Hi, the small laser-cutting shops we supply still drag sheets onto the cutting table by hand, two people at a time. I want a four-axis column palletizing robot that stands between the sheet stack and the laser, and that a shop's own fitter can keep running. We'd build about 60 a year. Parts and labour should stay near €20,000 each.

It has to carry 200 kg at 1.9 m from its turning axis. Sheets run from 2,000 x 1,000 to 3,000 x 1,500 mm in oily mild steel, stainless and aluminium, and they must stay level. The stack's centre can be as close as 1.2 m to the axis, and the table's is up to 1.9 m away. It picks from 150 mm above the floor and sets down at 1,200 mm, anywhere within 320° of turn. I need a sheet every 30 seconds when the table is opposite the stack, placed within 2 mm. While a sheet travels, the grip must be good for twice what it carries, and a power cut or one hose coming off mustn't drop it.

Space is tight. The base has to fit a 750 mm square, and whatever turns behind the arm must stay within 375 mm of the axis. Keep the top under 2.55 m, and the whole robot under 1,250 kg for the customers' cranes. Floors are 200 mm concrete. A separate cabinet gives you 220 V, 5.6 kW for the motors, and air at 0.55 MPa. Our workshop does welding and machining. The mill travels 1,000 mm and the deburring tumbler takes nothing longer than 300 mm, so plan around those.

The designer's answer:

**What 200 kg at 1.9 m does to the floor**

I allow 50 kg for the gripping frame, 67 kg for the forearm with its wrist drive, and 96 kg for carriage and upper arm. Stretched out, the moment about the slew axis is 9.81 × (250 × 1.9 + 67 × 1.4 + 96 × 0.55) = 6.1 kN m. A lift ramp of 0.9 m/s² makes that 6.7 kN m.

A free-standing base at the 375 mm limit would need 6,700 / (9.81 × 0.375) = 1,820 kg, sheet included, to stay down. The crane limit rules that out, so the 670 mm base plate takes eight M20 anchors. The worst see about 3 kN each as the robot tips over a flat side, with its own weight left out.

**Folding links instead of a sliding boom**

A boom sliding through the carriage would push its tail about 0.5 m behind the slew axis when it draws back from 1.9 to 1.2 m. Two folding links have no tail. They are 860 and 1,040 mm long, and with the elbow bent 135° the wrist comes in to about 750 mm.

Slew, elbow and wrist all turn about vertical axes. Bearings carry the weight, the motors only accelerate it, and the sheet stays level without a linkage.

**Turning the column with cables through its middle**

A gearbox on the slew axis would fill the space that the cables need. I use a bought slewing ring with 96 outer teeth of module 4. A 16-tooth pinion on a 50:1 planetary gearbox walks round it, 300:1 in all. The 2 kW servo could give 6.4 × 300 × 0.9 = 1,730 N m, and the drive limits it to 1,300, or 2,600 at peak. Stopping the loaded arm from 30°/s in 0.8 s takes about 1,260 kg m² × 0.65 rad/s² = 820 N m. With elbow and wrist stopping too I estimate 1,230 N m, still to be tested. At 1,300 N m the tooth force is 1,300 / 0.192 = 6.8 kN, and a 6310 bearing beside the teeth leads it into the turntable.

Fifteen leads pass the slew. Twisted as a straight bundle in the 200 mm of height there, an outer lead would have to grow by about 8 mm at half a turn. Instead they are laced into a flat band that winds like a clock spring.

**A column stiff enough, with room inside**

A 200 × 8 mm square tube would let the tip sag 2.4 mm with the lift at the top. Four 20 mm plates welded into a 260 mm box bring that to about 0.5 mm, before the service window's effect, and leave 220 mm inside for a counterweight.

Two size 35 rails guide the carriage. With the elbow bent 45°, the worst block carries about 18 kN of pull and side load together, and a slew stop adds some 4, against its 49.5 kN rating. The rails lie on welded pads, milled and ground after stress relief. Each line of pads is split into 940 and 860 mm, because the mill travels 1,000 mm.

**Lifting with part of the arm balanced**

The moving mass is 413 kg with a sheet. Without balance it needs 413 × 10.7 × 0.053 m = 234 N m on the sprockets, more than the 190 N m of a compact 40:1 worm gearbox. Balancing all 213 kg of arm and frame would take about 700 mm of steel, and the taller column would pass 2.55 m. A 420 mm stack of about 128 kg fits the 1,310 mm travel with 21 mm left below and 25 above. The lift then needs 285 × 9.81 + 541 × 0.9 = 3.3 kN on its ramp, before friction, against 3.5 kN rated.

A ball screw would do the lifting, but the weight would still need its own chains. Two duplex roller chains do both jobs, and the cost aim settles it. Either chain alone has ten times the load in hand, at 44 kN. The 2 kW servo gives 416 mm/s. Limit switches trip 105 mm before the buffers, and a stop takes 96 mm.

**Joints that fit inside the arms**

The upper arm is a 160 × 120 mm box of 15 mm steel with two webs below. The forearm is 140 × 90 × 12 mm. It bends 0.8 mm under frame and load, where aluminium of the same section would bend 2.3 mm.

The slew's planetary box is 125 mm high, too tall for the elbow. A flat 160:1 cycloidal reducer of 60 mm goes there, and a 38 mm strain wave reducer in the wrist. Crossed-roller rings carry the bending: 3.2 kN m at the elbow on the lift's ramp, against 8.7 static. Shims ground to the measured gap keep the screws from straining reducer and ring.

The 1 kW elbow servo gives 3.2 × 160 × 0.8 = 410 N m, and the 0.6 kW wrist is held to its reducer's 178. My estimates for loaded ramps are 375 and 133 N m, and for stops 800 and 300 against peaks of 1,000 and 420. These are to be tested.

**Holding oily sheet of any metal**

Magnets fail on aluminium and most stainless, so the grip is suction. A cup sealing 136 mm at -82 kPa holds 14,527 mm² × 0.082 = 1,191 N. Four such cups give 2.2 times a 200 kg load on its ramp. There are eight, so that one half can hold the sheet when the other loses its vacuum. They span 1,400 × 820 mm and fit the smallest sheet. Each hangs on a stiff spring, so that all eight follow a sagging sheet, and a light spring lets it give 14 mm on landing.

Two ejectors feed four cups each, crossed diagonally, so one circuit alone keeps the sheet level. Check valves and an air receiver at the cabinet are there to hold the vacuum through a power cut. The receiver still has to be sized for that.

**Making sixty a year**

Patterns for castings don't pay at this volume. Base, column and arms are cut S235 plate, welded and then machined where something bears. Covers are laser-cut DC01. Shafts, sprockets and flanges are turned C45, and the pinion is hardened 42CrMo4. The suction frame is bought 40 × 80 aluminium profile, sawn to length. Small cut pieces are tumbled, and longer edges are broken on the mill or by grinding. Servos, reducers, bearings, rails, chains, cups and ejectors are bought.

**Cables, assembly and service**

From the slew band the harness runs up a side duct and through a drag chain to the carriage. Conduits with a gland or clamp at each end cross elbow and wrist. A pump greases ring, teeth, chains and rail blocks.

The base is welded and gets its ring and cable band. The column is screwed to the turntable from below and set on the ring, and the ring's inner screws go in through a hand hole. Then come rails, counterweight, carriage, head drive, arms and frame.

For a chain change, a 20 mm bar through the column bears weight and carriage, with the chain ends in the rear window.

**Check against the brief**

- 200 kg at 1.9 m: not shown yet. Before friction the lift's ramp leaves only 6% of its rating, and the elbow's ramp 6% of its 400 N m. Friction is to be worked out and the combined stops tested; the ramps may have to be gentler. All that vacuum tanks, hard stops and longer rails add to the arm must stay under (3,500 - 3,283) / 10.7 = 20 kg, less about 1 kg for the size of the cups and what friction takes.
- Sheet sizes: the cups fit the smallest. The largest overhangs them by 800 mm at each end, where 2 mm steel droops about 56 mm, so thin sheets are to be tested. That isn't level, and the need is missed: longer rails must carry the end cups further out, within the smallest sheet's 2,000 mm. Their weight, the new cup loads and the tube runs are to be worked out. The last 500 mm at each end will still droop about 56 × (500 / 800)⁴ = 8.5 mm. Whether that passes as level is to be asked of the buyer; if not, the end cups must slide out for long sheets. Level: the forearm tilts about 1.1 mrad, and the total is to be tested.
- Stack at 1.2 m: met with the sheet's long side toward the column, as its edge then stays 450 mm from the axis. Heights: met, 106 to 1,406 mm at the free cups, but below 206 mm and above 1,306 mm the lift may only creep. Turn: met, 359° as drawn, of which about 330° at full speed. Hard stops will take some of both.
- 30 s: about 23 s for a half turn, with 3 s allowed for grip and release. The creep to a low stack comes on top, and so does emptying the cups and the tanks that they still need. To be tested.
- 2 mm: gear play alone is 2 mm in all at full reach, so each move ends from one side. To be tested.
- Twice the load: met on estimated cup loads, to be tested. The worst cup carries 360 N on the ramp, a factor of 1,191 / 360 = 3.3, and 452 N if the brake falls in at full speed, which leaves 2.6. Sideways, a stop needs a friction of up to 0.19, against the tread's 0.5 on oiled steel; oily stainless and aluminium are to be tested. A lost circuit sets the size, as the worst cup then carries 566 N. One sealing 106 mm would hold 724 N, only 1.3 times that, where 136 mm gives 1,191 / 566 = 2.1. The price is that such cups take longer to empty.
- Power cut or lost hose: missed for now. With one vacuum circuit lost the factor is 2.1, which is little to spare, so that is to be tested. But the air feed serves both ejectors, and if it comes off only the check valves hold the sheet. To be tested. Each circuit needs a vacuum tank between its check valve and its cups, sized by test to hold until the sheet is down. That weight eats into the lift's reserve.
- Base 670 mm, turning radius 300 mm behind the arm, height 2,283 mm: met, against 750, 375 and 2,550. The supply conduit as laid bulges about 30 mm outside the 750 mm square, which it has to leave anyway to reach the cabinet.
- Mass: met at the declared 1,100 kg, against 1,250. The estimate is 1,006 kg, to be weighed.
- Supply: met, with 5.6 kW of motors on 220 V and air at 0.55 MPa.
- Floor: about 3 kN is a light pull for an M20 anchor in 200 mm of concrete. The anchor type is still to be chosen and tested.
- Tumbler limit: met, as pieces over 300 mm are deburred on the mill or by grinding. Mill limit: met for the rail pads, but the forearm's two joints lie 1,040 mm apart and need two set-ups. The pads' last grinding runs over all 1,800 mm, and who can do that is still to be settled.
- €20,000: not costed, and neither is the fence. Both must be before release. Plate weldments, shared chains and bought profile serve it.
- A shop's own fitter: not shown. The slew gearbox lifts out with its pinion, but a new elbow or wrist reducer needs a shim ground to within 0.01 mm. How a shop gets one is to be worked out.

These weak spots stay open. The cup springs have small fatigue margins, estimated at 1.3 for the stiff one and 1.1 for the light one, so both must be redrawn with less stress in the wire. The rotary axes have no hard stops and rely on their encoders. That can't stay either, as a fault could tear off the air hose or swing the sheet into someone: each needs a buffered hard stop, and the slew's must leave 320°. The energy that each buffer has to take, and the room for it, are still to be worked out. Between the stops the sheet can still hit people, so the robot runs only behind a fence with an interlocked gate. The fence stands outside the 1.9 + 1.7 = 3.6 m that a corner of the largest sheet can reach from the slew axis. A request to open the gate stops the robot as the stop button does. That takes up to 0.8 s, in which someone walking at 1.6 m/s would come 1.6 × 0.8 = 1.3 m in, so the gate stays locked until the robot stands still. With the elbow sharply bent the frame can reach the column, so the controller must still be given a forbidden zone there, which longer rails will widen. The wrist turns only 300°, which still covers every lie of a rectangular sheet.

**What must change before release**

The model that follows doesn't have the vacuum tanks, the hard stops of the rotary axes or the longer rails. All three hold up its release, and so do the cup springs.

design.py (build123d, millimetres) builds the pieces and their assembly, and ends with product, the parts list, where each made piece names the folder of its shop programs. Its other words: bodies: what moves as one, the first standing still; joins: how the copies of a body hold; joints: a tree, each at 0 in the pose drawn; stops: copies that meet at the end of a range; couples: gears, screws, belts and cables; springs: their two ends; cables: drawn only; order: each copy with the way it comes from, and how far; show: about six seconds of the product at work; stands: false if it is held, hung or bolted down; mounted: what a wall, door or bench holds; carries: the load of its use; yearly: how many are made in a year; spec: the ratings, loads, sizes and flows of such a product; drives: what moves each axis; tools: tool points with their payload; unit: two parts of one bought reducer or screw. Part 1 of 6:

FILE: design.py
"""Four-axis column robot with a suction frame: slew, lift, elbow and wrist; 200 kg at 1900 mm."""

import math
from collections import namedtuple

from build123d import *


# ---------------------------------------------------------------- standards
PITCH = {4: 0.7, 5: 0.8, 6: 1, 8: 1.25, 10: 1.5, 12: 1.75, 16: 2, 20: 2.5}  # ISO 261, coarse
CLEARANCE = {4: 4.5, 5: 5.5, 6: 6.6, 8: 9, 10: 11, 12: 13.5, 16: 17.5}  # ISO 273, medium
SINK = {4: 8, 5: 10, 6: 11, 8: 14, 10: 17.5, 12: 20}  # counterbores for ISO 4762
CAP_HEAD = {4: (7, 3), 5: (8.5, 4), 6: (10, 5), 8: (13, 6), 10: (16, 8), 12: (18, 10)}  # ISO 4762: head, key
KEYS = {14: (5, 5, 3, 2.3), 19: (6, 6, 3.5, 2.8), 25: (8, 7, 4, 3.3), 32: (10, 8, 5, 3.3)}  # DIN 6885: width, height, depth in shaft, in hub
G18, G14 = (9.73, 0.907), (13.16, 1.337)  # ISO 228 pipe threads: diameter, pitch
FIT = 0.04  # what a spigot or shaft is under its bore
TIGHT, EASY, FREE = -0.02, 0.02, 0.2  # a dowel's hole in the piece that keeps it, in the other, and in a bought ring that it only clocks
SLOT_PLAY = 3  # the second dowel of a pair stands in a slot that is so much longer than wide
LEAD = 0.8  # lead-in chamfer
EDGE = 0.4  # cut edges that a hand meets and the mouths of counterbores are broken by so much, drawn or not; small cut pieces are tumbled
GROUND = 0.5  # what grinding takes off a plate's face or end
SHEET, BEND_R = 2, 2
SQUEEZE = 0.5  # what a rubber grommet is over its hole
UP = (Align.CENTER, Align.CENTER, Align.MIN)
DOWN = (Align.CENTER, Align.CENTER, Align.MAX)

# A pattern of like holes. kind: drill, clear, sunk, ream, slot (along its place's x), tap (blind) or tap through. extra: a counterbore's depth, or a pitch that isn't coarse.
Holes = namedtuple("Holes", "kind size depth places extra", defaults=[None])


def polar(radius, angle):
    return radius * math.cos(math.radians(angle)), radius * math.sin(math.radians(angle))


def circle(count, diameter, start=0):
    return [polar(diameter / 2, start + 360 * k / count) for k in range(count)]


def grid(xs, ys):
    return [(x, y) for x in xs for y in ys]


def both(size, middle=0):
    return middle - size, middle + size


def mouths(points, z=0, way=1):
    """Places at height z that look up (1) or down (-1): where holes open and where screw heads bear."""
    return [Location((x, y, z), (0 if way > 0 else 180, 0, 0)) for x, y in points]


def facing(point, way, across=None):
    return Plane(point, x_dir=across, z_dir=way).location


def chamfered(corners):
    """A half section (r, z) in which each corner with a third number is broken by that much."""
    points = []
    for before, corner, after in zip(corners[-1:] + corners[:-1], corners, corners[1:] + corners[:1]):
        for other in (before, after) if len(corner) > 2 else ():
            part = corner[2] / math.dist(corner[:2], other[:2])
            points.append((corner[0] + (other[0] - corner[0]) * part, corner[1] + (other[1] - corner[1]) * part))
        if len(corner) == 2:
            points.append(corner)
    return points


def cope(hub, y):
    """How far from its axis a hub's wall lies, y off the arm's middle."""
    return math.sqrt(hub * hub / 4 - y * y)


def relief(thread, groove, shoulder):
    """The corners of the groove (diameter, length) in which a thread ends above a shoulder."""
    return [(groove[0] / 2, shoulder), (groove[0] / 2, shoulder + groove[1]), (thread / 2, shoulder + groove[1])]


# ---------------------------------------------------------------- axes
UPPER_ARM, FOREARM = 860, 1040
ELBOW_POSE, FRAME_POSE = 64, 4  # from the stretched arm; from square to the base
SLEW_RANGE, ELBOW_RANGE, WRIST_RANGE = 179.5, 135, 150  # the arch of the frame's conduit stands in the wedge that the forearm never sweeps
WRIST_POSE = FRAME_POSE - ELBOW_POSE  # from square to the forearm
LIFT_DOWN, LIFT_UP = 470, 840  # to the buffers; the controller's stroke of 1300 ends 5 before each
SLEW_SPEED, LIFT_SPEED, ELBOW_SPEED, WRIST_SPEED = 45, 416, 60, 60  # degrees or mm a second
LIFT_RAMP, RUN_OUT = 900, 9  # mm/s2, also in a stop, so that the cups keep twice their load; what is left to the buffer after a stop
OVERRUN = round(LIFT_SPEED ** 2 / 2 / LIFT_RAMP) + RUN_OUT  # the limit switches trip so far before the buffers
SLEW_RATIO, WORM_RATIO, ELBOW_RATIO, WRIST_RATIO = 50, 40, 160, 160

# ---------------------------------------------------------------- central lubrication with fluid grease 000
MAIN_LINE, OIL_LINE, OIL_FLATS, OIL_FITTING, OIL_SHANK, OILER_SHANK = 6, 4, 10, 14, 6, 10  # tubes; a fitting's hexagon, height and thread; a chain's nozzle
METER_W, METER_H, METER_PITCH, METER_NIPPLE, METER_ELBOW = 12, 16, 10, 12, (15, 14)  # a metering distributor; its outlets and its inlet from its middle
# A single-line system: the pump's main line, which it vents after each shot, divides in a tee at the column's distributor and runs on unmetered to the carriage's.
COLUMN_WAYS, CARRIAGE_WAYS = 4, 4  # slew teeth, slewing ring and two chains; the four rail blocks


def meter_bolts(ways):
    return grid([0], both(METER_PITCH * (ways + 1) / 2))


# ---------------------------------------------------------------- base
BASE, BASE_T, BASE_CORNER = 670, 30, 25
ANCHOR_SQUARE, ANCHOR_OFF, ANCHOR_HOLE = 600, 210, 22  # for M20 anchors
DRUM_D, DRUM_T, DRUM_H = 560, 25, 95
PEDESTAL_D, PEDESTAL_T = 324, 15
PEDESTAL_BORE = PEDESTAL_D - 2 * PEDESTAL_T
RIBS, RIB_T, RIB_SNIPE = 8, 20, 10
HAND_ARC, PEDESTAL_HAND_ARC, HAND_ZS = 24, 32, (15, 80)  # a hand hole through drum and pedestal: slewing brings each of the ring's inner screws over it
HAND_COVER_ARC, HAND_COVER_ZS, HAND_BOLT_ANGLES = 34, (5, 90), both(14.5, 90)
DECK_Z, DECK_T, DECK_RECESS = BASE_T + DRUM_H, 30, 3
GUSSET_L, GUSSET_H, GUSSET_T, GUSSET_TIP, GUSSET_SWEEP = 105, 95, 12, 8, 130
INLET_Z, INLET_D, INLET_FLANGE, INLET_SCREWS = 50, 50, 78, 32
# Where each lead lies in the harness to the arm, within 24: elbow motor and encoder, wrist motor and encoder, frame box and air; beacon, two earths and the grease's main line
BUNDLE, THIN_LEADS = [(7.5, -2), (-4.5, 7), (-4.5, -6.5), (-8.5, 2.5), (2.5, -8), (3, 6)], [(-5, -1), (-9.5, -2.5), (-3, 2.5), (0, -1.5)]
OWN_LEADS = [(17.5, 0), (13, 13), (13, -13), (-17.5, 0), (-13, 13), (-13, -13), (0, -18)]  # those that end in the base or on the column
INLET_LEADS = BUNDLE + THIN_LEADS[:3] + OWN_LEADS
GROMMET_TRUNK, GROMMET_LIP = (INLET_D, 46), 3  # where the harness passes a wall: hole, bore
ANCHORS = [p for a, b in grid(both(ANCHOR_SQUARE / 2), both(ANCHOR_OFF)) for p in ((a, b), (b, a))]
ANCHOR_HOLES = Holes("drill", ANCHOR_HOLE, BASE_T, mouths(ANCHORS, BASE_T))
JACK_THREADS = Holes("tap through", 16, BASE_T, mouths(grid(both(ANCHOR_SQUARE / 2), both(ANCHOR_SQUARE / 2)), BASE_T))
DRUM_INLET = Holes("drill", INLET_D, DRUM_T + 2, [facing((0, -DRUM_D / 2, INLET_Z), (0, -1, 0), (1, 0, 0))])
DRUM_THREADS = Holes("tap", 5, 13, [facing((0, -DRUM_D / 2, z), (0, -1, 0)) for z in both(INLET_SCREWS, INLET_Z)])
HAND_THREADS = Holes("tap", 5, 11, [facing((*polar(DRUM_D / 2, angle), DRUM_H / 2), polar(1, angle)) for angle in HAND_BOLT_ANGLES])
HAND_COVER_HOLES = Holes("clear", 5, SHEET + 1, [p * Pos(0, 0, SHEET) for p in HAND_THREADS.places])
PEDESTAL_INLET = Holes("drill", INLET_D, PEDESTAL_T + 4, [facing((0, -PEDESTAL_D / 2, INLET_Z), (0, -1, 0))])
EARTH_ANGLE, EARTH_Z, LUG_RING, LUG_SHEET, LUG_REACH = -125, 25, 12, 1.2, 22  # base, column, upper arm and forearm each have an earth screw
EARTH_THREAD = Holes("tap through", 6, PEDESTAL_T + 1, [facing((*polar(PEDESTAL_D / 2, EARTH_ANGLE), EARTH_Z), polar(1, EARTH_ANGLE))])

# ---------------------------------------------------------------- the harness through the slew
# Its 15 leads are laced one above the other in a flat sleeve. This band stands on a tray and winds like a clock spring, from a clamp on the pedestal to a clamp on a hub that turns with the column.
# Its 1600 mm lie free at anything from 2.3 to 3.8 turns, and the slew asks for 2.5 to 3.5: the leads only bend, at five times their diameter or more, and none is twisted or pulled.
BAND = [[("slew motor", 10), ("lift motor", 10)],  # from the tray upward; a clamp's screw passes between two rows
        [("air", 10), ("elbow motor", 8), ("wrist motor", 7), ("column box", 7), ("frame box", 7), ("slew encoder", 6)],
        [("lift encoder", 6), ("elbow encoder", 6), ("wrist encoder", 6), ("beacon", 4), ("column earth", 4), ("arm earth", 4), ("forearm earth", 4)]]
BAND_ANGLE = 10  # the outer clamp stands between two of the ring's screws
BAND_RADII = (130, 112, 97, 92, 87, 82, 77, 72, 67, 61, 55)  # of the band's middle at each quarter turn between its clamps
TRAY_D, TRAY_T = PEDESTAL_BORE - 4, 3  # the pedestal is welded from outside
BAND_Z, BAND_EDGE, BAND_GAP, BAND_SQUEEZE, BAND_CLAMP_W, BAND_CLAMP_T = BASE_T + TRAY_T + 1, 2, 8, 0.4, 16, 16
REEL_D, REEL_WALL, REEL_RIM, REEL_WINDOW, REEL_PAD = 90, 4, 4, (65, 100), (22, 8)  # the hub; its rim stands over the turntable; window: middle and arc; the clamp's pad: width, thickness
REEL_ARM, REEL_ARM_W, REEL_ARM_T, REEL_PLAY = 236, 16, 6, 0.6  # the hub's cross rests on the inner ring, and lies in the turntable's grooves


def band_layout():
    """Each lead's diameter and its height in a clamp; the heights of the clamp's screws; the clamp's length."""
    leads, screws, z = {}, [], BAND_EDGE
    for row in BAND:
        for name, d in row:
            leads[name], z = (d, z + d / 2), z + d
        screws.append(z + BAND_GAP / 2)
        z += BAND_GAP
    return leads, screws[:-1], z - BAND_GAP + BAND_EDGE


BAND_LEADS, BAND_BOLTS, BAND_H = band_layout()
BAND_CLAMP_HOLES = Holes("sunk", 5, BAND_CLAMP_T, mouths(grid([0], BAND_BOLTS), BAND_CLAMP_T), 5.5)
PEDESTAL_BAND_THREADS = Holes("tap through", 5, PEDESTAL_T + 1, [facing((*polar(PEDESTAL_D / 2, BAND_ANGLE), BAND_Z - BASE_T + z), polar(1, BAND_ANGLE)) for z in BAND_BOLTS])
REEL_HOLES = Holes("clear", 5, REEL_PAD[1], [facing((REEL_D / 2, 0, BAND_Z + z), (1, 0, 0)) for z in BAND_BOLTS])
TRAY_THREAD = Holes("tap", 5, 11, mouths([(0, 0)], BASE_T))

# ---------------------------------------------------------------- slew: ring, pinion and oiler
MODULE, RING_TEETH, PINION_TEETH, OILER_TEETH, SHIFT, BACKLASH = 4, 96, 16, 12, 0.3, 0.1  # off each gear: 1 mm each way at full reach; the controller ends each move from one side
RING_Z, RING_H, RING_PART, RING_COLLAR = DECK_Z + DECK_T - DECK_RECESS, 50, 42, 7
RING_PILOT, RING_RACE, RING_BORE, RING_PLAY = 368, 296, 216, 0.3
RING_OUTER_BOLTS, RING_INNER_BOLTS = circle(18, 336), circle(18, 256)
RING_OUTER_HOLES = Holes("sunk", 12, RING_PART, mouths(RING_OUTER_BOLTS, RING_PART), 14)
RING_INNER_HOLES = Holes("sunk", 12, RING_PART, mouths(RING_INNER_BOLTS, RING_H - RING_PART, -1), 14)
RING_PORT = Holes("tap", 6, 9, [facing((0, cope(RING_BORE, OIL_FLATS * 0.6), RING_H / 2), (0, -1, 0))])
PINION_X = MODULE * (RING_TEETH + PINION_TEETH) / 2
PINION_Z, PINION_FACE, PINION_POCKET, PINION_SHOULDER = RING_Z + 6, 40, 14, (56, 1)  # shoulder: diameter, height
SUPPORT_BORE, SUPPORT_D, SUPPORT_H, SUPPORT_RACE = 50, 110, 27, 68  # ball bearing 6310 on the pinion's hub: it leads the teeth's 7 kN into the turntable
PINION_BORE, PINION_KEY, PINION_HUB = 32, 50, SUPPORT_BORE + 0.01  # H7: the pinion slides cold onto the gearbox's keyed shaft, its bearing already on the k5 hub, and a cap screw holds it
PINION_SEAT = PINION_FACE + PINION_SHOULDER[1]
PINION_L, PINION_TIP = PINION_SEAT + SUPPORT_H, MODULE * (PINION_TEETH + 2 + 2 * SHIFT)
SHAFT_D, CAP_D, PINION_CAP_D, CAP_T = 25, 34, 40, 5
CAP_SECTION, PINION_CAP_SECTION = (chamfered([(CLEARANCE[8] / 2, 0), (d / 2, 0, 0.5), (d / 2, CAP_T, LEAD), (CLEARANCE[8] / 2, CAP_T)]) for d in (CAP_D, PINION_CAP_D))
OILER_ANGLE = 7 * 360 / RING_TEETH
OILER_AT = polar(MODULE * (RING_TEETH + OILER_TEETH) / 2, OILER_ANGLE)
OILER_Z, OILER_FACE, OILER_BORE, OILER_WAY, OILER_FLATS = RING_Z + 13, 30, 14, 5, 19
DOG_R, DOG_W, DOG_H, DOG_ANGLE, DOG_ARC = 271, 16, 25, 160, 30  # the switch meets it 15 degrees before either end of the turn, more than the slew needs to stop, empty or loaded
DOG_BOLTS = [polar(DOG_R, angle) for angle in both(DOG_ARC / 3)]
DOG_HOLES = Holes("sunk", 6, DOG_H, mouths(DOG_BOLTS, DOG_H), 6.5)
SLEW_SWITCH_AT, SLEW_SWITCH_GAP = polar(DOG_R, DOG_ANGLE - 180), 2
ZERO_PIN_AT = polar(270, 205)
DECK_THREADS = Holes("tap through", 12, DECK_T - DECK_RECESS, mouths(RING_OUTER_BOLTS, DECK_T - DECK_RECESS))
DECK_DOG_THREADS = Holes("tap", 6, 14, [Rot(0, 0, DOG_ANGLE) * p for p in mouths(DOG_BOLTS, DECK_T)])
DECK_VENTS, BASE_VENTS = (Holes("drill", CLEARANCE[6], t, mouths(circle(4, 440, 45), t)) for t in (DECK_T, BASE_T))  # the welded base is screwed to the mill through them
DECK_ZERO = Holes("ream", 10, DECK_T, mouths([ZERO_PIN_AT], DECK_T))
DECK_TRAP, DECK_TRAP_AT = 66, polar(math.hypot(*OILER_AT), 90)  # with the oiler slewed over this hole, its axle and gear drop into the hand hole's bay

# ---------------------------------------------------------------- turntable and slew cover
TABLE_D, TABLE_PLATE, TABLE_RECESS, TABLE_BORE = 600, 30, 1.5, REEL_D + 6
TABLE_T = TABLE_PLATE - GROUND
TABLE_Z = RING_Z + RING_H - TABLE_RECESS
SKIRT_D, SKIRT_T, SKIRT_H = TABLE_D, 12, 46
SKIRT_BOLTS = circle(6, SKIRT_D - SKIRT_T, 30)
SKIRT_THREADS, TABLE_SKIRT_HOLES = Holes("tap", 5, 13, mouths(SKIRT_BOLTS, SKIRT_H)), Holes("clear", 5, TABLE_T, mouths(SKIRT_BOLTS, TABLE_T))
PLANET_SIDE, PLANET_H, PLANET_PILOT, PLANET_SPIGOT, PLANET_BOLTS = 115, 125, SUPPORT_D, 3, circle(4, 145, 45)  # its pilot and the pinion's bearing share one bore
PLANET_FOOT, PLANET_FOOT_D, PLANET_FOOT_T = 130, 165, 14  # screwed from above: the gearbox lifts out with its pinion
TABLE_RING_THREADS = Holes("tap", 12, 20, mouths(RING_INNER_BOLTS, TABLE_RECESS, -1))
TABLE_GEARBOX_THREADS = Holes("tap through", 8, TABLE_T, mouths([(PINION_X + x, y) for x, y in PLANET_BOLTS], 0, -1))
TABLE_KEYHOLE = Holes("drill", 22, TABLE_T, mouths([polar(RING_OUTER_BOLTS[0][0], 27)], 0, -1))  # under the cover: slewing brings each of the ring's outer screws beneath it
TABLE_OILER_THREAD = Holes("tap through", 12, TABLE_T, mouths([OILER_AT], 0, -1))
TABLE_SWITCH_THREAD = Holes("tap through", 12, TABLE_T, mouths([SLEW_SWITCH_AT], 0, -1), 1)
TABLE_ZERO = Holes("ream", 10, TABLE_T, mouths([ZERO_PIN_AT], 0, -1))
OILER_SEAT, OILER_STUD, OILER_HEAD, OILER_RELIEF = TABLE_Z - OILER_Z, TABLE_PLATE, (22, 6), (9.4, 3)  # head and relief: diameter, length
OILER_AXLE_SECTION = chamfered([(0, -OILER_HEAD[1]), (OILER_HEAD[0] / 2, -OILER_HEAD[1], 0.5), (OILER_HEAD[0] / 2, 0), (OILER_BORE / 2 - 0.05, 0), (OILER_BORE / 2 - 0.05, OILER_SEAT),
                                *relief(12, OILER_RELIEF, OILER_SEAT), (6, OILER_SEAT + OILER_STUD, 1.2), (0, OILER_SEAT + OILER_STUD)])
OILER_AXLE_WAYS = Holes("drill", OILER_WAY, OILER_SEAT + OILER_STUD - OILER_FACE / 2 + 3, mouths([(0, 0)], OILER_SEAT + OILER_STUD))
OILER_AXLE_PORT = Holes("drill", 3, OILER_BORE, [facing((OILER_BORE / 2, 0, OILER_FACE / 2), (1, 0, 0))])
OILER_AXLE_THREAD = Holes("tap", 6, 9, OILER_AXLE_WAYS.places)
COLUMN, COLUMN_Z, COLUMN_H, WALL = 260, TABLE_Z + TABLE_T, 1850, 20
HALF, INSIDE = COLUMN / 2, COLUMN / 2 - WALL
COLUMN_CORNER, MID_WALL, FOOT_BOLT = 8, HALF - WALL / 2, 98  # three screws in each corner hold the column from below, so that the turntable can be milled as a plate
FOOT_BOLTS = grid(both(MID_WALL), both(MID_WALL)) + grid(both(FOOT_BOLT), both(MID_WALL)) + grid(both(MID_WALL), both(FOOT_BOLT))
TABLE_COLUMN_HOLES = Holes("sunk", 10, TABLE_T, mouths(FOOT_BOLTS, 0, -1), 11)
TABLE_DOWEL = Holes("ream", 10 + EASY, TABLE_T, mouths([(0, -MID_WALL)], 0, -1))
TABLE_SLOT = Holes("slot", 10 + EASY, TABLE_T, [facing((0, MID_WALL, 0), (0, 0, -1), (0, 1, 0))])
COVER_H, COVER_HALF, COVER_END, COVER_CORNER, COVER_FLAT = 312, 128, 297, 40, 4
CLEAT, CLEAT_L = 20, 30
CLEAT_THREAD = Holes("tap through", 5, CLEAT, mouths([(0, 0)], CLEAT))
COVER_SCREW_ZS = (28, COVER_H - 28)
COVER_HOLES = Holes("clear", 5, SHEET, [facing((HALF + CLEAT / 2, side * COVER_HALF, z), (0, side, 0)) for side, z in grid((-1, 1), COVER_SCREW_ZS)])
LID_HOLE_AT, GROMMET_LEAD, GROMMET_SMALL, GROMMET_MOUTH, GROMMET_LARGE = (158, -60), (8, 5), (24, 18), (30, 25), (36, 29)  # grommets: hole, bore
# Root, elbow and wrist conduit are each fast at both ends. Their glands grip the corrugations, and an insert in each grips the leads
CONDUIT, HARNESS_D, GLAND_THREAD, GLAND_SHANK, GLAND_L, CLAMP_TAB = 28, 24, (32, 1.5), 20, 24, 26

# ---------------------------------------------------------------- column: a wall's x runs to the right as seen from outside, its y up
FRONT = facing((-INSIDE, 0, COLUMN_Z), (-1, 0, 0), (0, -1, 0))
BACK = facing((INSIDE, 0, COLUMN_Z), (1, 0, 0), (0, 1, 0))
NEAR = facing((0, -INSIDE, COLUMN_Z), (0, -1, 0), (1, 0, 0))
FAR = facing((0, INSIDE, COLUMN_Z), (0, 1, 0), (-1, 0, 0))
RAIL_Y, RAIL_L, RAIL_W, RAIL_H, RAIL_PITCH, RAIL_MIDDLE = 80, 1800, 34, 27.5, 80, 930  # size 35 profile rail
# Each rail lies on two welded pads, against their shoulders. In the stress-relieved column the seats are milled out of the bars, with 3.7 of stock for the welds' distortion, and then ground from end to end
PAD_W, PAD_BAR, PAD_H, PAD_END, SHOULDER_W, PAD_GROUND = 45, 8, 4, 30, 8, 0.3
BLOCK_W, BLOCK_L, BLOCK_STEEL, BLOCK_H, BLOCK_GAP, BLOCK_BOLTS = 70, 112, 80, 48, 7.5, grid(both(25), both(25))
RAIL_STEPS = [RAIL_PITCH * k for k in range(-11, 12)]
RAIL_HOLES = Holes("sunk", 8, RAIL_H, mouths(grid([0], RAIL_STEPS), RAIL_H), 12)
LOWER_PAD, UPPER_PAD = RAIL_STEPS[:12], RAIL_STEPS[12:]  # each within the mill's travel
FRONT_RAIL_THREADS = Holes("tap through", 8, WALL, mouths(grid(both(RAIL_Y), [RAIL_MIDDLE + s for s in RAIL_STEPS]), WALL))
CARRIAGE_Z, CARRIAGE_W, CARRIAGE_H, CARRIAGE_PLATE, LAND = 875, 240, 315, 25, 3.5  # the land stands between the blocks' milled seats
CARRIAGE_T = CARRIAGE_PLATE - LAND - GROUND
CARRIAGE_X = -HALF - PAD_H - BLOCK_H
LUG_Z, LUG_W, LUG_H, LUG_D = CARRIAGE_Z, 86, 60, 45  # the chains' nuts lie open beneath the carriage
BUFFER_D, BUFFER_H, STOP_W, STOP_H, STOP_D = 20, 30, 88, 50, 20  # four buffers take the loaded lift at full speed in 12 mm
STOP_YS = (LUG_Z - LIFT_DOWN - BUFFER_H - STOP_H / 2 - COLUMN_Z, LUG_Z + LUG_H + LIFT_UP + BUFFER_H + STOP_H / 2 - COLUMN_Z)
STOP_BOLTS, STOP_BOLT_Y, BUFFER_XS = both(22), -10, both(11) + both(33)
STOP_HOLES = Holes("sunk", 8, STOP_D, mouths(grid(STOP_BOLTS, [STOP_BOLT_Y]), STOP_D), 9)
STOP_THREADS = Holes("tap", 6, 14, [facing((x, STOP_H / 2, STOP_D / 2 + 0.5), (0, 1, 0)) for x in BUFFER_XS])
FRONT_STOP_THREADS = Holes("tap through", 8, WALL, mouths(grid(STOP_BOLTS, (STOP_YS[0] + STOP_BOLT_Y, STOP_YS[1] - STOP_BOLT_Y)), WALL))
HEAD_Z, HEAD_T, HEAD_NOSE = COLUMN_Z + COLUMN_H, 25, 188
HEAD_BOLT_XS, HEAD_DOWEL_X = (-10, 45, 100), 72
SWITCH_L, SWITCH_W, SWITCH_T, SWITCH_BOLTS, SWITCH_X = 40, 20, 12, both(12), HALF - 22
FLAG_H, FLAG_T, FLAG_L, FLAG_Y = 60, 15, -HALF - 0.5 - CARRIAGE_X, 140  # each flag passes 2.5 before its switches
LIMIT_FLAG_YS = both(FLAG_H / 2, CARRIAGE_H - FLAG_H)  # two flags end to end cover a limit switch down to a crushed buffer
DATUM_Y = 1186
LIMIT_YS = [CARRIAGE_Z + CARRIAGE_H - COLUMN_Z + y for y in (OVERRUN - LIFT_DOWN - 2 * FLAG_H, LIFT_UP - OVERRUN)]
LEAD_HOLE_X, LEAD_HOLE_D = 14, GROMMET_LEAD[0]  # the switches' leads go straight into the channels
TRUNK_X, TRUNK_Y, TRUNK_HOLE, MOTOR_LEAD_AT = 67, 42, GROMMET_TRUNK[0], (30, 1795)
FLOOR_Y, FLOOR_T, FLOOR_SNIPE = 68, 6, 10  # a floor between the harness and the counterweight
CHANNEL_X, CHANNEL_W, CHANNEL_H, CHANNEL_T, CHANNEL_L = 29, 50, 25, 2.5, COLUMN_H - FLOOR_Y - 5  # inside each side wall a channel shuts the leads off from the counterweight
DUCT_LEFT, DUCT_RIGHT, DUCT_DEPTH, DUCT_Z, DUCT_TOP, HOOD_LEFT, HOOD_Z = 36, 112, 72, 242, 1243, -34, 1130
DUCT_X = (DUCT_LEFT + DUCT_RIGHT) / 2
DUCT_SCREW_ZS = (360, 720, 1080)
HATCH_Y, HATCH_W, HATCH_H, WINDOW_W, WINDOW_H = 1275, 190, 550, 140, 480
PARK_D, PARK_Y = 21, 780  # a 20 bar through the front wall bears counterweight and carriage while a chain is changed; the chains' ends then stand in the middle of the window
HATCH_BOLTS = grid(both(84), (-255, 0, 255))
PLATE_Y, PLATE_W, PLATE_H, PLATE_T = 620, 170, 190, 1
PUMP_Y, PUMP_BOLTS = 435, grid(both(62), [55])
BOX_W, BOX_T, BOX_PITCH, BOX_AT, COLUMN_SOCKETS, FRAME_SOCKETS = 30, 22, 20, (-TRUNK_X, 200), 6, 6
COLUMN_METER_AT, COLUMN_EARTH_AT = (72, 190), (85, 75)  # under the slew cover


def box_length(sockets):
    return BOX_PITCH * (sockets + 1)


def box_bolts(sockets):
    return grid([0], both(box_length(sockets) / 2 - 8))


def pad_length(steps):
    return steps[-1] - steps[0] + 2 * PAD_END


def pad_holes(steps):
    return Holes("clear", 8, PAD_H, mouths(grid([0], [s - sum(steps) / len(steps) for s in steps]), PAD_H))


def gland_thread(depth, place):
    return Holes("tap through", GLAND_THREAD[0], depth, [place], GLAND_THREAD[1])


def wall_foot(xs):
    return [facing((x, 0, WALL / 2), (0, -1, 0)) for x in xs]


def wall_top(way, xs):
    return [facing((way * x, COLUMN_H, WALL / 2), (0, 1, 0)) for x in xs]


NEAR_TOP_THREADS, FAR_TOP_THREADS = (Holes("tap", 8, 18, wall_top(way, HEAD_BOLT_XS)) for way in (1, -1))
NEAR_TOP_DOWEL, FAR_TOP_DOWEL = (Holes("ream", 8 + TIGHT, 16, wall_top(way, [HEAD_DOWEL_X])) for way in (1, -1))
FOOT_THREADS, SIDE_FOOT_THREADS = (Holes("tap", 10, 24, wall_foot(xs)) for xs in (both(FOOT_BOLT), both(FOOT_BOLT) + both(MID_WALL)))
FOOT_DOWEL = Holes("ream", 10 + TIGHT, 20, wall_foot([0]))
NEAR_SWITCH_THREADS = Holes("tap", 4, 11, mouths(grid([b - SWITCH_X for b in SWITCH_BOLTS], [DATUM_Y]), WALL))
FAR_SWITCH_THREADS = Holes("tap", 4, 11, mouths(grid([b + SWITCH_X for b in SWITCH_BOLTS], LIMIT_YS), WALL))
NEAR_LEAD_HOLE = Holes("drill", LEAD_HOLE_D, WALL, mouths([(LEAD_HOLE_X, DATUM_Y)], WALL))
FAR_LEAD_HOLES = Holes("drill", LEAD_HOLE_D, WALL, mouths([(-LEAD_HOLE_X, y) for y in LIMIT_YS], WALL))
BACK_HATCH_THREADS = Holes("tap", 5, 11, mouths([(x, HATCH_Y + y) for x, y in HATCH_BOLTS], WALL))
BACK_PUMP_THREADS = Holes("tap", 6, 13, mouths([(x, PUMP_Y + y) for x, y in PUMP_BOLTS], WALL))
BACK_BOX_THREADS = Holes("tap", 4, 11, mouths([(BOX_AT[0] + x, BOX_AT[1] + y) for x, y in box_bolts(COLUMN_SOCKETS)], WALL))
BACK_METER_THREADS = Holes("tap", 4, 11, mouths([(COLUMN_METER_AT[0] + x, COLUMN_METER_AT[1] + y) for x, y in meter_bolts(COLUMN_WAYS)], WALL))
BACK_EARTH_THREAD = Holes("tap", 6, 13, mouths([COLUMN_EARTH_AT], WALL))
BACK_PARK_POCKET = Holes("drill", PARK_D, 10, mouths([(0, PARK_Y)], 0, -1))
DUCT_HOLES = Holes("clear", 5, SHEET, [facing((DUCT_RIGHT, z, CLEAT / 2), (1, 0, 0)) for z in DUCT_SCREW_ZS])

# ---------------------------------------------------------------- lift drive
CHAIN_PITCH, CHAIN_ROLLER, CHAIN_ROWS, CHAIN_PLATE, CHAIN_W = 15.875, 10.16, both(8.3), 14.7, 36.2  # ISO 606 10B-2
CHAIN_YS = both(24)
SPROCKET_TEETH, SPROCKET_TIP, SPROCKET_T, SPROCKET_HUB, SPROCKET_L, SPROCKET_SEAT, SPROCKET_FLANK = 21, 114, 9, 60, 40, 5.15, 27.5
SPROCKET_R = CHAIN_PITCH / 2 / math.sin(math.pi / SPROCKET_TEETH)
SPROCKET_FACE = CHAIN_ROWS[1] + SPROCKET_T / 2
SPROCKET_ROOT = 44
SPROCKET_SECTION = chamfered([(SHAFT_D / 2, -SPROCKET_L / 2, LEAD), (SPROCKET_HUB / 2, -SPROCKET_L / 2, LEAD), (SPROCKET_HUB / 2, -SPROCKET_FACE), (SPROCKET_TIP / 2, -SPROCKET_FACE, 1),
                              (SPROCKET_TIP / 2, SPROCKET_T - SPROCKET_FACE), (SPROCKET_ROOT, SPROCKET_T - SPROCKET_FACE), (SPROCKET_ROOT, SPROCKET_FACE - SPROCKET_T), (SPROCKET_TIP / 2, SPROCKET_FACE - SPROCKET_T),
                              (SPROCKET_TIP / 2, SPROCKET_FACE, 1), (SPROCKET_HUB / 2, SPROCKET_FACE), (SPROCKET_HUB / 2, SPROCKET_L / 2, LEAD), (SHAFT_D / 2, SPROCKET_L / 2, LEAD)])
WORM_X, WORM_Y, WORM_W, WORM_L, WORM_FOOT, WORM_CENTRES, WORM_TOP, WORM_FLANGE, WORM_SLEEVE = -110, -96, 100, 144, 65, 63, 94, 90, 104
WORM_BOLTS = grid(both(50), both(24))
SHAFT_Z = HEAD_Z + HEAD_T + WORM_FOOT
CHAIN_FRONT, CHAIN_BACK = both(SPROCKET_R, WORM_X)
PILLOW_Y, PILLOW_H, PILLOW_L, PILLOW_W, PILLOW_FOOT, PILLOW_BOLTS, PILLOW_RING = 64, 36.5, 140, 38, 15, grid(both(52.5), [0]), (-20, 14)  # UCP205
RISER_H = WORM_FOOT - PILLOW_H
RISER_HOLES = Holes("clear", 10, RISER_H, mouths(PILLOW_BOLTS, RISER_H))
SHAFT_COLLAR = CHAIN_YS[1] - SPROCKET_L / 2
SHAFT_ENDS = (-(PILLOW_Y + PILLOW_RING[1] - 1), WORM_SLEEVE / 2 - WORM_Y - 1)  # the shaft's z points to the gearbox
SHAFT_SECTION = chamfered([(0, SHAFT_ENDS[0]), ((SHAFT_D - FIT) / 2, SHAFT_ENDS[0], LEAD), ((SHAFT_D - FIT) / 2, -SHAFT_COLLAR), (CAP_D / 2, -SHAFT_COLLAR, 0.5), (CAP_D / 2, SHAFT_COLLAR, 0.5),
                           ((SHAFT_D - FIT) / 2, SHAFT_COLLAR), ((SHAFT_D - FIT) / 2, SHAFT_ENDS[1], LEAD), (0, SHAFT_ENDS[1])])
SHAFT_THREADS = Holes("tap", 8, 18, mouths([(0, 0)], SHAFT_ENDS[0], -1) + mouths([(0, 0)], SHAFT_ENDS[1]))
SPROCKET_KEY, WORM_KEY = 32, 50
SHAFT_KEYWAYS = [(CHAIN_YS[0], SPROCKET_KEY), (CHAIN_YS[1], SPROCKET_KEY), (-WORM_Y, WORM_KEY)]
CHAIN_SLOT, HEAD_LEADS = (26, 88), grid([38], both(INSIDE - 13))  # over the two channels
GUARD_YS, GUARD_END, GUARD_H, GUARD_HALF, GUARD_FOOT, GUARD_GAP = (-43, 92), 97, 134, 73, 26, 3
GUARD_BOLTS = grid([GUARD_HALF + GUARD_FOOT - 9], (0, 60))
GUARD_HOLES = Holes("clear", 5, SHEET, mouths(GUARD_BOLTS, SHEET))
GUARD_OILER_HOLES = Holes("clear", 6, SHEET, [facing((GUARD_HALF + SHEET / 2, y, WORM_FOOT), (1, 0, 0)) for y in CHAIN_YS])
HEAD_HOLES = Holes("clear", 8, HEAD_T, mouths(grid(HEAD_BOLT_XS, both(MID_WALL)), 0, -1))
HEAD_DOWEL = Holes("ream", 8 + EASY, HEAD_T, mouths([(HEAD_DOWEL_X, -MID_WALL)], 0, -1))
HEAD_SLOT = Holes("slot", 8 + EASY, HEAD_T, [facing((HEAD_DOWEL_X, MID_WALL, 0), (0, 0, -1), (0, 1, 0))])
HEAD_EYE_THREAD = Holes("tap through", 20, HEAD_T, mouths([(20, 0)], 0, -1))  # for a lifting eye
HEAD_WORM_HOLES = Holes("sunk", 8, HEAD_T, mouths([(WORM_X + x, WORM_Y + y) for x, y in WORM_BOLTS], 0, -1), 14)
HEAD_PILLOW_THREADS = Holes("tap through", 10, HEAD_T, mouths([(WORM_X + x, PILLOW_Y + y) for x, y in PILLOW_BOLTS], 0, -1))
HEAD_GUARD_THREADS = Holes("tap through", 5, HEAD_T, mouths([(WORM_X + x, y) for x, y in GUARD_BOLTS], 0, -1))
ANCHOR_EYE, ANCHOR_LINKS, CHAIN_LINKS = 16, 2, 121

# ---------------------------------------------------------------- counterweight
WEIGHT_Z, WEIGHT_SIDE, SLAB_T, SLABS, WEIGHT_END_T = 1165, 208, 60, 5, 60  # at the buffers it stands 21 over the column's floor, and 25 under the head
WEIGHT_H = SLABS * SLAB_T + 2 * WEIGHT_END_T
WEIGHT_RODS, WEIGHT_ROD_HOLE, WEIGHT_ROD_L = grid([0], both(45)), 18, WEIGHT_H - 2
NUT_ROOM, NUT_SINK = 36, 18  # the rods' nuts lie sunk, so that the weight clears head and floor when a buffer gives
WEIGHT_NOTCH = (CHANNEL_W + 16, INSIDE - CHANNEL_H - 9)  # round each lead channel: width, floor
WHEEL_D, WHEEL_AXLE, WHEEL_BORE, WHEEL_SEAT, WHEEL_ROOM = 36, 12, 10.1, 85, 70  # the wheels run beside the rails' threads and the window
WHEEL_W, WHEEL_PLAY = WHEEL_AXLE - 0.3, 2  # at each wall: more than a welded box strays
WHEEL_X = INSIDE - WHEEL_D / 2 - WHEEL_PLAY
WHEEL_SECTION = chamfered([(WHEEL_BORE / 2, 0, 0.5), (WHEEL_D / 2, 0, 1.5), (WHEEL_D / 2, WHEEL_W, 1.5), (WHEEL_BORE / 2, WHEEL_W, 0.5)])
WEIGHT_WHEEL_THREADS = Holes("tap", 8, 16, [Rot(0, 0, 90 * k) * facing((WHEEL_X, WHEEL_SEAT, WEIGHT_END_T / 2), (0, 1, 0)) for k in range(4)])
WEIGHT_CHAIN_THREADS = Holes("tap through", 12, WEIGHT_END_T, mouths(grid([CHAIN_BACK], CHAIN_YS), WEIGHT_END_T))
SLAB_RODS = Holes("drill", WEIGHT_ROD_HOLE, SLAB_T, mouths(WEIGHT_RODS, SLAB_T))
WEIGHT_END_RODS = Holes("drill", WEIGHT_ROD_HOLE, WEIGHT_END_T, mouths(WEIGHT_RODS, WEIGHT_END_T))

# ---------------------------------------------------------------- carriage: x to the viewer, y up
CARRIAGE = facing((CARRIAGE_X, 0, CARRIAGE_Z), (-1, 0, 0), (0, -1, 0))
ROOT_W, ROOT_H, ROOT_PLATE = 232, 255, 20
ROOT_T = ROOT_PLATE - GROUND
BLOCK_YS = (BLOCK_L / 2, CARRIAGE_H - BLOCK_L / 2)
LAND_XS, CROSSING = (BLOCK_W / 2 - RAIL_Y, RAIL_Y - BLOCK_W / 2 - 1), 50  # the far blocks lie against the land; two oil lines cross it
CARRIAGE_METER_AT = (CARRIAGE_W / 2 - 8, CARRIAGE_H / 2)
DRAG_Y, DRAG_W, DRAG_H, DRAG_R, DRAG_BEND_Z, DRAG_LINKS = -167, 64, 40, 85, 580, 4
DRAG_PITCH = 2 * DRAG_R * math.sin(math.pi / 8)
DRAG_MOVING_X = CARRIAGE_X + DRAG_H / 2
DRAG_FIXED_X = DRAG_MOVING_X + 2 * DRAG_R
DRAG_BOLTS, DRAG_MOUTH = both(20), (32, 48)
# P-clips on spacers carry the harness up the duct, and relieve it over the drag chain's fixed end; at the moving end the root conduit's gland does, in the carriage's ear
HARNESS_CLIPS, POST_D, POST_H = [(DUCT_X, 540, -1), (DUCT_X, 1030, -1), (DRAG_FIXED_X, HOOD_Z + 32, 1)], 12, 25  # x, height, and the side of its screw
NEAR_HARNESS_THREADS = Holes("tap", 6, 15, mouths([(x + side * CLAMP_TAB, z - COLUMN_Z) for x, z, side in HARNESS_CLIPS], WALL))
EAR_GLAND_Y = 181
EAR_THREAD = gland_thread(CARRIAGE_T, Pos(-DRAG_Y, EAR_GLAND_Y, CARRIAGE_T))
EAR_H, FLAG_BOLTS, DRAG_DROP = CARRIAGE_H - EAR_GLAND_Y + GLAND_THREAD[0], both(10), 20
DATUM_FLAG_AT = (FLAG_Y + (FLAG_H - FLAG_T) / 2, CARRIAGE_H - DRAG_DROP / 2)  # it lies flat above the drag chain's end
ROOT_BOLTS = grid(both(100), (56, 135, 214)) + grid(both(28), [238])
ROOT_DOWELS = grid(both(100), [174])
LUG_BOLTS = both(12)
CARRIAGE_BLOCK_HOLES = Holes("sunk", 8, CARRIAGE_T, mouths([(a + x, b + y) for a, b in grid(both(RAIL_Y), BLOCK_YS) for x, y in BLOCK_BOLTS], CARRIAGE_T), 11)
CARRIAGE_LUG_HOLES = Holes("sunk", 10, CARRIAGE_T + LAND, mouths(grid([0], [LUG_Z + LUG_H / 2 - CARRIAGE_Z + b for b in LUG_BOLTS]), CARRIAGE_T), 11)
CARRIAGE_THREADS = Holes("tap through", 12, CARRIAGE_T + LAND, mouths(ROOT_BOLTS, CARRIAGE_T))
CARRIAGE_DOWELS = Holes("ream", 10 + TIGHT, CARRIAGE_T, mouths(ROOT_DOWELS, CARRIAGE_T))
CARRIAGE_METER_THREADS = Holes("tap", 4, 11, mouths([(CARRIAGE_METER_AT[0] + x, CARRIAGE_METER_AT[1] + y) for x, y in meter_bolts(CARRIAGE_WAYS)], 0, -1))
CARRIAGE_DRAG_HOLES = Holes("sunk", 6, CARRIAGE_T, mouths(grid([b - DRAG_Y for b in DRAG_BOLTS], [CARRIAGE_H - DRAG_DROP - 20]), CARRIAGE_T), 7)
CARRIAGE_FLAG_HOLES = Holes("sunk", 6, CARRIAGE_T, mouths(grid([-FLAG_Y], [y + b for y, b in grid(LIMIT_FLAG_YS, FLAG_BOLTS)]) + [(DATUM_FLAG_AT[0] + b, DATUM_FLAG_AT[1]) for b in FLAG_BOLTS], CARRIAGE_T), 7)
ROOT_HOLES = Holes("sunk", 12, ROOT_T, mouths(ROOT_BOLTS, ROOT_T), 12)
ROOT_SLOT, ROOT_DOWEL_HOLE = (Holes(kind, 10 + EASY, ROOT_T, mouths([at], ROOT_T)) for kind, at in zip(("slot", "ream"), ROOT_DOWELS))
ROOT_VENT = Holes("drill", CLEARANCE[6], ROOT_T, mouths([(-40, 135)], ROOT_T))  # it lets the arm's box breathe as it is welded
LUG_THREADS = Holes("tap", 10, 20, mouths(grid([0], LUG_BOLTS), LUG_D))
LUG_CHAIN_HOLES = Holes("clear", 12, LUG_H, [facing((y, LUG_H / 2, LUG_D + LAND + CARRIAGE_X - CHAIN_FRONT), (0, 1, 0)) for y in CHAIN_YS])
FLAG_THREADS = Holes("tap", 6, 14, mouths(grid([0], FLAG_BOLTS), FLAG_L))

# ---------------------------------------------------------------- arms: each from its own elbow axis
ARM_Z, ARM_W, ARM_H, ARM_T, ELBOW_D = 970, 160, 120, 15, 200
ARM = Location((-UPPER_ARM, 0, ARM_Z))
ARM_L = UPPER_ARM + CARRIAGE_X - CARRIAGE_T - ROOT_T
WEB_T, WEB_Y, WEB_TIP, WEB_TIP_DEPTH, WEB_KNEE, WEB_DEPTH = 12, 64, 130, 8, 585, 92
WEB_FREE_EDGE = [(WEB_TIP, 0), (WEB_TIP, -WEB_TIP_DEPTH), (WEB_KNEE, -WEB_DEPTH), (ARM_L, -WEB_DEPTH)]
WEB_HOLES = [(328, 21, 18), (404, 28, 23), (480, 36, 29), (554, 44, 35)]  # along, below the arm, diameter
WEB_GLAND_AT = (606, -54)
WEB_THREAD = gland_thread(WEB_T, Pos(*WEB_GLAND_AT, WEB_T))
ARM_ENTRY_X, ARM_EXIT_X, ARM_LEAD_AT = 560, 150, (132, 46)
ARM_EARTH_AT = (215, 50)
ARM_EARTH_THREAD = Holes("tap through", 6, ARM_T, mouths([ARM_EARTH_AT], ARM_T))
ARM_EXIT = gland_thread(ARM_T, Pos(ARM_EXIT_X, 0, ARM_T))
FORE_Z, FORE_W, FORE_H, FORE_T, WRIST_D = 860, 140, 90, 12, 160
FORE = Location((-UPPER_ARM, 0, FORE_Z), (0, 0, 180 + ELBOW_POSE))
WRIST = FORE * Location((FOREARM, 0, 0))
FORE_ENTRY_X, FORE_LEAD_X, FORE_EXIT_X, BEACON_X = 165, FOREARM - 104, FOREARM - 330, FOREARM - 168
BEACON_D, BEACON_H, BEACON_FOOT, BEACON_BOLTS, BEACON_FLUTES = 68, 122, 94, circle(3, 82), 18
BEACON_BEAD = [(30, 40), (30, 44), (31, 44), (31, 47)]  # the lens snaps over it
COPE_TIP = 2
FORE_BEACON_THREADS = Holes("tap through", 4, FORE_T, mouths([(BEACON_X + x, y) for x, y in BEACON_BOLTS], FORE_T))
FORE_BEACON_LEAD = Holes("drill", LEAD_HOLE_D, FORE_T, mouths([(BEACON_X, 0)], FORE_T))
FORE_EARTH_AT = (FORE_LEAD_X - 45, -54)
FORE_EARTH_THREAD = Holes("tap through", 6, FORE_T, mouths([FORE_EARTH_AT], FORE_T))
FORE_ENTRY = gland_thread(FORE_T, Pos(FORE_ENTRY_X, 0, FORE_T))
FORE_EXIT = gland_thread(FORE_T, facing((FORE_EXIT_X, -FORE_T / 2, 0), (0, -1, 0)))

# ---------------------------------------------------------------- servos and the two arm joints
Servo = namedtuple("Servo", "side body cap cap_side pilot bolts screw shaft reach flange plug")
LARGE_SERVO = Servo(100, 132, 33, 62, 95, 115, 6, 19, 40, 10, 20)
SLEW_SERVO = LARGE_SERVO._replace(body=150)
ELBOW_SERVO = LARGE_SERVO._replace(body=88)
WRIST_SERVO = Servo(80, 88, 14, 68, 70, 90, 5, 14, 30, 8, 14)  # flat type: 80 flange, 70 pilot, 90 bolt circle

# housing: outside, height, floor; crossed-roller ring: outside, race, bore, height, rollers; gearhead: outside, height, pilot; flange: bore, outside, thickness; motor plate
# One ring of screws clamps flange, inner ring and the reducer's output together, and one dowel clocks them: the torque passes by friction, without play.
Joint = namedtuple("Joint", "d h floor ring race bore ring_h roller gear gear_h pilot way flange flange_t plate_t servo outer outer_size inner inner_size dowel dowel_size bolts bolt_size plate_size")
ELBOW_JOINT = Joint(ELBOW_D, ARM_H, 50, 188, 134, 70, 30, 14, 159, 60, 120, 50, 146, ARM_Z - FORE_Z - FORE_H, 12, ELBOW_SERVO, circle(12, 170, 15), 8, circle(8, 96, 22.5), 10, [(-48, 0)], 8, 140, 8, 6)
FRAME_Z, TOOL_PLATE, TOOL_T = 810, 360, 15  # the conduit and its clamp pass in the 35 between tool plate and forearm
WRIST_JOINT = Joint(WRIST_D, FORE_H, 30, 140, 100, 40, 20, 7, 110, 38, 80, 25, 146, FORE_Z - FRAME_Z - TOOL_T, 10, WRIST_SERVO, circle(12, 124, 15), 6, circle(8, 60, 22.5), 8, [(-30, 0)], 6, 94, 6, 5)
FINISH_STOCK, RELIEF, SPIGOT, RING_SPIGOT, PLATE_SPIGOT, DOWEL_REACH = 0.5, 2, 5, 10, 3, 8
SEAT_PLAY, PILOT_PLAY = 0.3, 0.1  # the ring floats in its seat: it goes onto the spigot of the fitted reducer, and is screwed last; hub and tool plate are dowelled
SHIM_SHEET, SHIM = 2, 1.5  # a shim between ring and reducer is ground to the measured gap, within 0.01, so that the screws strain neither's bearing


def housing_section(j, stock=0):
    """Seat and pilot are left with stock, and finished in line after welding."""
    room, seat, pilot = j.gear / 2 + 2, (j.ring + SEAT_PLAY) / 2 - stock, j.pilot / 2 - stock
    return chamfered([(pilot, j.ring_h), (seat, j.ring_h), (seat, 0, LEAD + stock), (j.d / 2, 0, LEAD),
                      (j.d / 2, j.h, LEAD), (room, j.h, LEAD), (room, j.floor), (pilot, j.floor, LEAD + stock)])


def output_face(j):
    """The height of the reducer's output face over the housing's floor."""
    return j.ring_h - 1 + SHIM - j.floor


def shim_holes(j):
    return [Holes("clear", j.inner_size, SHIM, mouths(j.inner, SHIM)), Holes("clear", j.dowel_size, SHIM, mouths(j.dowel, SHIM))]


def housing_holes(j):
    return [Holes("tap", j.outer_size, {8: 16, 6: 10}[j.outer_size], mouths(j.outer, j.ring_h, -1)),
            Holes("tap through", j.bolt_size, j.floor - j.ring_h, mouths(circle(6, j.bolts), j.ring_h, -1))]


def motor_plate_section(j):
    spigot, pilot = j.gear * 0.25 - FIT / 2, j.servo.pilot / 2
    return chamfered([(j.servo.shaft, -PLATE_SPIGOT, 0.5), (spigot, -PLATE_SPIGOT, 0.5), (spigot, 0), (j.gear / 2 + 1.5, 0, 0.5), (j.gear / 2 + 1.5, j.plate_t, 0.5),
                      (pilot, j.plate_t, 0.5), (pilot, j.plate_t - 4), (j.servo.shaft, j.plate_t - 4, 0.5)])


def motor_plate_holes(j):
    return [Holes("sunk", j.plate_size, j.plate_t, mouths(circle(6, j.bolts, 30), j.plate_t), j.plate_size + 0.5),
            Holes("tap through", j.servo.screw, j.plate_t, mouths(circle(4, j.servo.bolts, 45), j.plate_t))]


def flange_section(j):
    """From the inner ring's face down: a spigot at each side, and a land that touches the inner ring only."""
    spigot, pilot, top, foot = (j.bore - FIT) / 2, (j.bore - PILOT_PLAY) / 2, RING_SPIGOT, -j.flange_t
    return chamfered([(j.way / 2, foot - SPIGOT, LEAD), (pilot, foot - SPIGOT, LEAD), (pilot, foot), (j.flange / 2, foot, LEAD), (j.flange / 2, -RELIEF, LEAD),
                      (j.race / 2 - 3, -RELIEF), (j.race / 2 - 3, 0, 0.5), (spigot, 0), (spigot, top, LEAD), (j.way / 2, top, LEAD)])


HUB_WEB, HUB_ROOM, HUB_LID_D, HUB_LID_T = 25, 160, 190, 3
HUB_LID_BOLTS = circle(4, 174, 45)
HUB_SECTION = chamfered([(ELBOW_JOINT.bore / 2, FORE_H - HUB_WEB, LEAD), (HUB_ROOM / 2, FORE_H - HUB_WEB), (HUB_ROOM / 2, HUB_LID_T, LEAD), (HUB_LID_D / 2 + 0.5, HUB_LID_T), (HUB_LID_D / 2 + 0.5, 0, EDGE),
                         (ELBOW_D / 2, 0, LEAD), (ELBOW_D / 2, FORE_H, LEAD), (ELBOW_JOINT.bore / 2, FORE_H, LEAD)])
HUB_HOLES = Holes("clear", 10, HUB_WEB, mouths(ELBOW_JOINT.inner, FORE_H))
HUB_DOWEL = Holes("ream", 8 + TIGHT, HUB_WEB, mouths(ELBOW_JOINT.dowel, FORE_H))
HUB_LID_THREADS = Holes("tap", 5, 11, mouths(HUB_LID_BOLTS, HUB_LID_T, -1))
ELBOW_FLANGE_HOLES = [Holes("clear", 10, ELBOW_JOINT.flange_t, mouths(ELBOW_JOINT.inner, -ELBOW_JOINT.flange_t, -1)),
                      Holes("ream", 8 + EASY, ELBOW_JOINT.flange_t, mouths(ELBOW_JOINT.dowel, -ELBOW_JOINT.flange_t, -1))]
TOOL_BOLTS, TOOL_DOWEL = circle(6, 125), [polar(62.5, 30)]  # tool face: 6 x M10 on 125, one dowel
TOOL_FLANGE_HOLES = [Holes("sunk", 8, WRIST_JOINT.flange_t, mouths(WRIST_JOINT.inner, -WRIST_JOINT.flange_t, -1), 9),
                     Holes("tap", 10, 18, mouths(TOOL_BOLTS, -WRIST_JOINT.flange_t, -1)),
                     Holes("ream", 8 + TIGHT, WRIST_JOINT.flange_t - RELIEF, mouths(TOOL_DOWEL, -WRIST_JOINT.flange_t, -1)),
                     Holes("ream", WRIST_JOINT.dowel_size + TIGHT, WRIST_JOINT.flange_t, mouths(WRIST_JOINT.dowel, -WRIST_JOINT.flange_t, -1))]

# ---------------------------------------------------------------- suction frame: from the wrist axis and the frame's top
FRAME = Location((WRIST.position.X, WRIST.position.Y, FRAME_Z), (0, 0, FRAME_POSE))
FRAME_L, FRAME_W, PROFILE, INNER = 1300, 620, 40, 160  # 40 x 80 profile, slot 8
SLOT_OPEN, SLOT_LIP, SLOT_W, SLOT_DEPTH, SLOT_FLOOR, PROFILE_CORNER, CORE_D, VOID = 8.2, 4.5, 18, 12.2, 9, 3, 6.8, (26, 14)
PEG_D, PEG_L, PEG_LAND, PEG_NARROW = CORE_D + 0.04, 10, 1.2, 5  # an end cap's pegs; the second is a diamond: its two lands, and its width along their line
RAIL_X, CROSS_L, SHORT_L = (FRAME_W - PROFILE) / 2, FRAME_W - 2 * PROFILE, 2 * INNER - PROFILE
END_Y = (FRAME_L - PROFILE) / 2
ROW_YS = (-END_Y, -INNER, INNER, END_Y)
BRACKET_T, BRACKET_W, BRACKET_HOLE = 5, 34, 24
BAR_L, BAR_T, CUP_X, BUSH_HOLE = 730, 6, 340, 24.5
BAR_Z = -2 * PROFILE - BAR_T
TOOL_FRAME_BOLTS = grid(both(54) + both(INNER), both(INNER)) + grid(both(INNER), both(54))
EJECTOR_L, EJECTOR_W, EJECTOR_H, EJECTOR_BOLTS, EJECTOR_XS, TOOL_BOX_AT = 118, 26, 56, grid([0], both(53)), both(108), (0, 105)
EJECTOR_PLUGS = [(-EJECTOR_W / 2, y, EJECTOR_H - 12) for y in both(14)]  # one for its two valves, one for its vacuum switch
ARCH_AT, ARCH_TURN = (-132, 30), -35  # a second clamp holds the conduit flat on the tool plate as far as the forearm sweeps
ARCH_FOOT = Location((*ARCH_AT, TOOL_T), (0, 0, ARCH_TURN))
TOOL_HOLES = [Holes("clear", 10, TOOL_T, mouths(TOOL_BOLTS, TOOL_T)), Holes("ream", 8 + EASY, TOOL_T, mouths(TOOL_DOWEL, TOOL_T)),
              Holes("sunk", 8, TOOL_T, mouths(TOOL_FRAME_BOLTS, TOOL_T), 9),
              Holes("tap through", 4, TOOL_T, mouths([(a + x, y) for a in EJECTOR_XS for x, y in EJECTOR_BOLTS] + [(TOOL_BOX_AT[0] + y, TOOL_BOX_AT[1] + x) for x, y in box_bolts(FRAME_SOCKETS)], TOOL_T)),
              Holes("tap through", 6, TOOL_T, [ARCH_FOOT * Pos(CLAMP_TAB, 0)])]
CLIP_YS, CLIP_SEAT = (-520, 0, 520), (5, 6)  # a clip's two tubes lie so far off its middle and off the rail
CUP_D, CUP_H, CUP_PLATE, CUP_STROKE, CUP_SINK = 140, 34, 92, 14, 26  # a cup gives upward as it lands, and sinks under its load
CUP_LIP, TREAD_D, TREAD_Z, TREAD_PITCH, TREAD_GROOVE = 2, 88, -27, 12, 2  # the lip seals a circle of 136; drawn down, the cup stands on a tread that cuts through the sheet's oil
# Each stem hangs on a piston, which a spring of 14 N/mm in the bush holds up with 140 N; it bottoms at 500 N. So the cups follow a sagging sheet, and all eight carry:
# with 200 kg, 312 N outside and 179 N inside; 360 N outside as the lift stops on its ramp, and 452 N if its brake falls in at full speed
LOAD_WIRE, LOAD_D, LOAD_FITTED, LOAD_FREE, LOAD_COILS = 2.8, 17.5, 80, 90, 14
UNION_FLATS, UNION_H, UNION_DEPTH, UNION_HOLE = 30, 20.5, 17.5, 16.2  # DIN 3870 S16: it clamps the bush to its bar, and its lip stops the piston
BUSH_THREAD, BUSH_RELIEF, BUSH_COLLAR, BUSH_D, BUSH_ROOM, BUSH_BORE, BUSH_FLOOR = (24, 1.5), (21.8, 3), (30, 5), 21, 18, 8, 5.5
PISTON_D, PISTON_T, PISTON_TUBE, PISTON_NECK = BUSH_ROOM - 0.2, 3, 11, (12, 3.5)  # neck: diameter, height
PISTON_Z = BAR_T + UNION_DEPTH - PISTON_T
BUSH_ABOVE, BUSH_BELOW = BAR_T + UNION_DEPTH - 1, LOAD_FITTED + BUSH_FLOOR - PISTON_Z
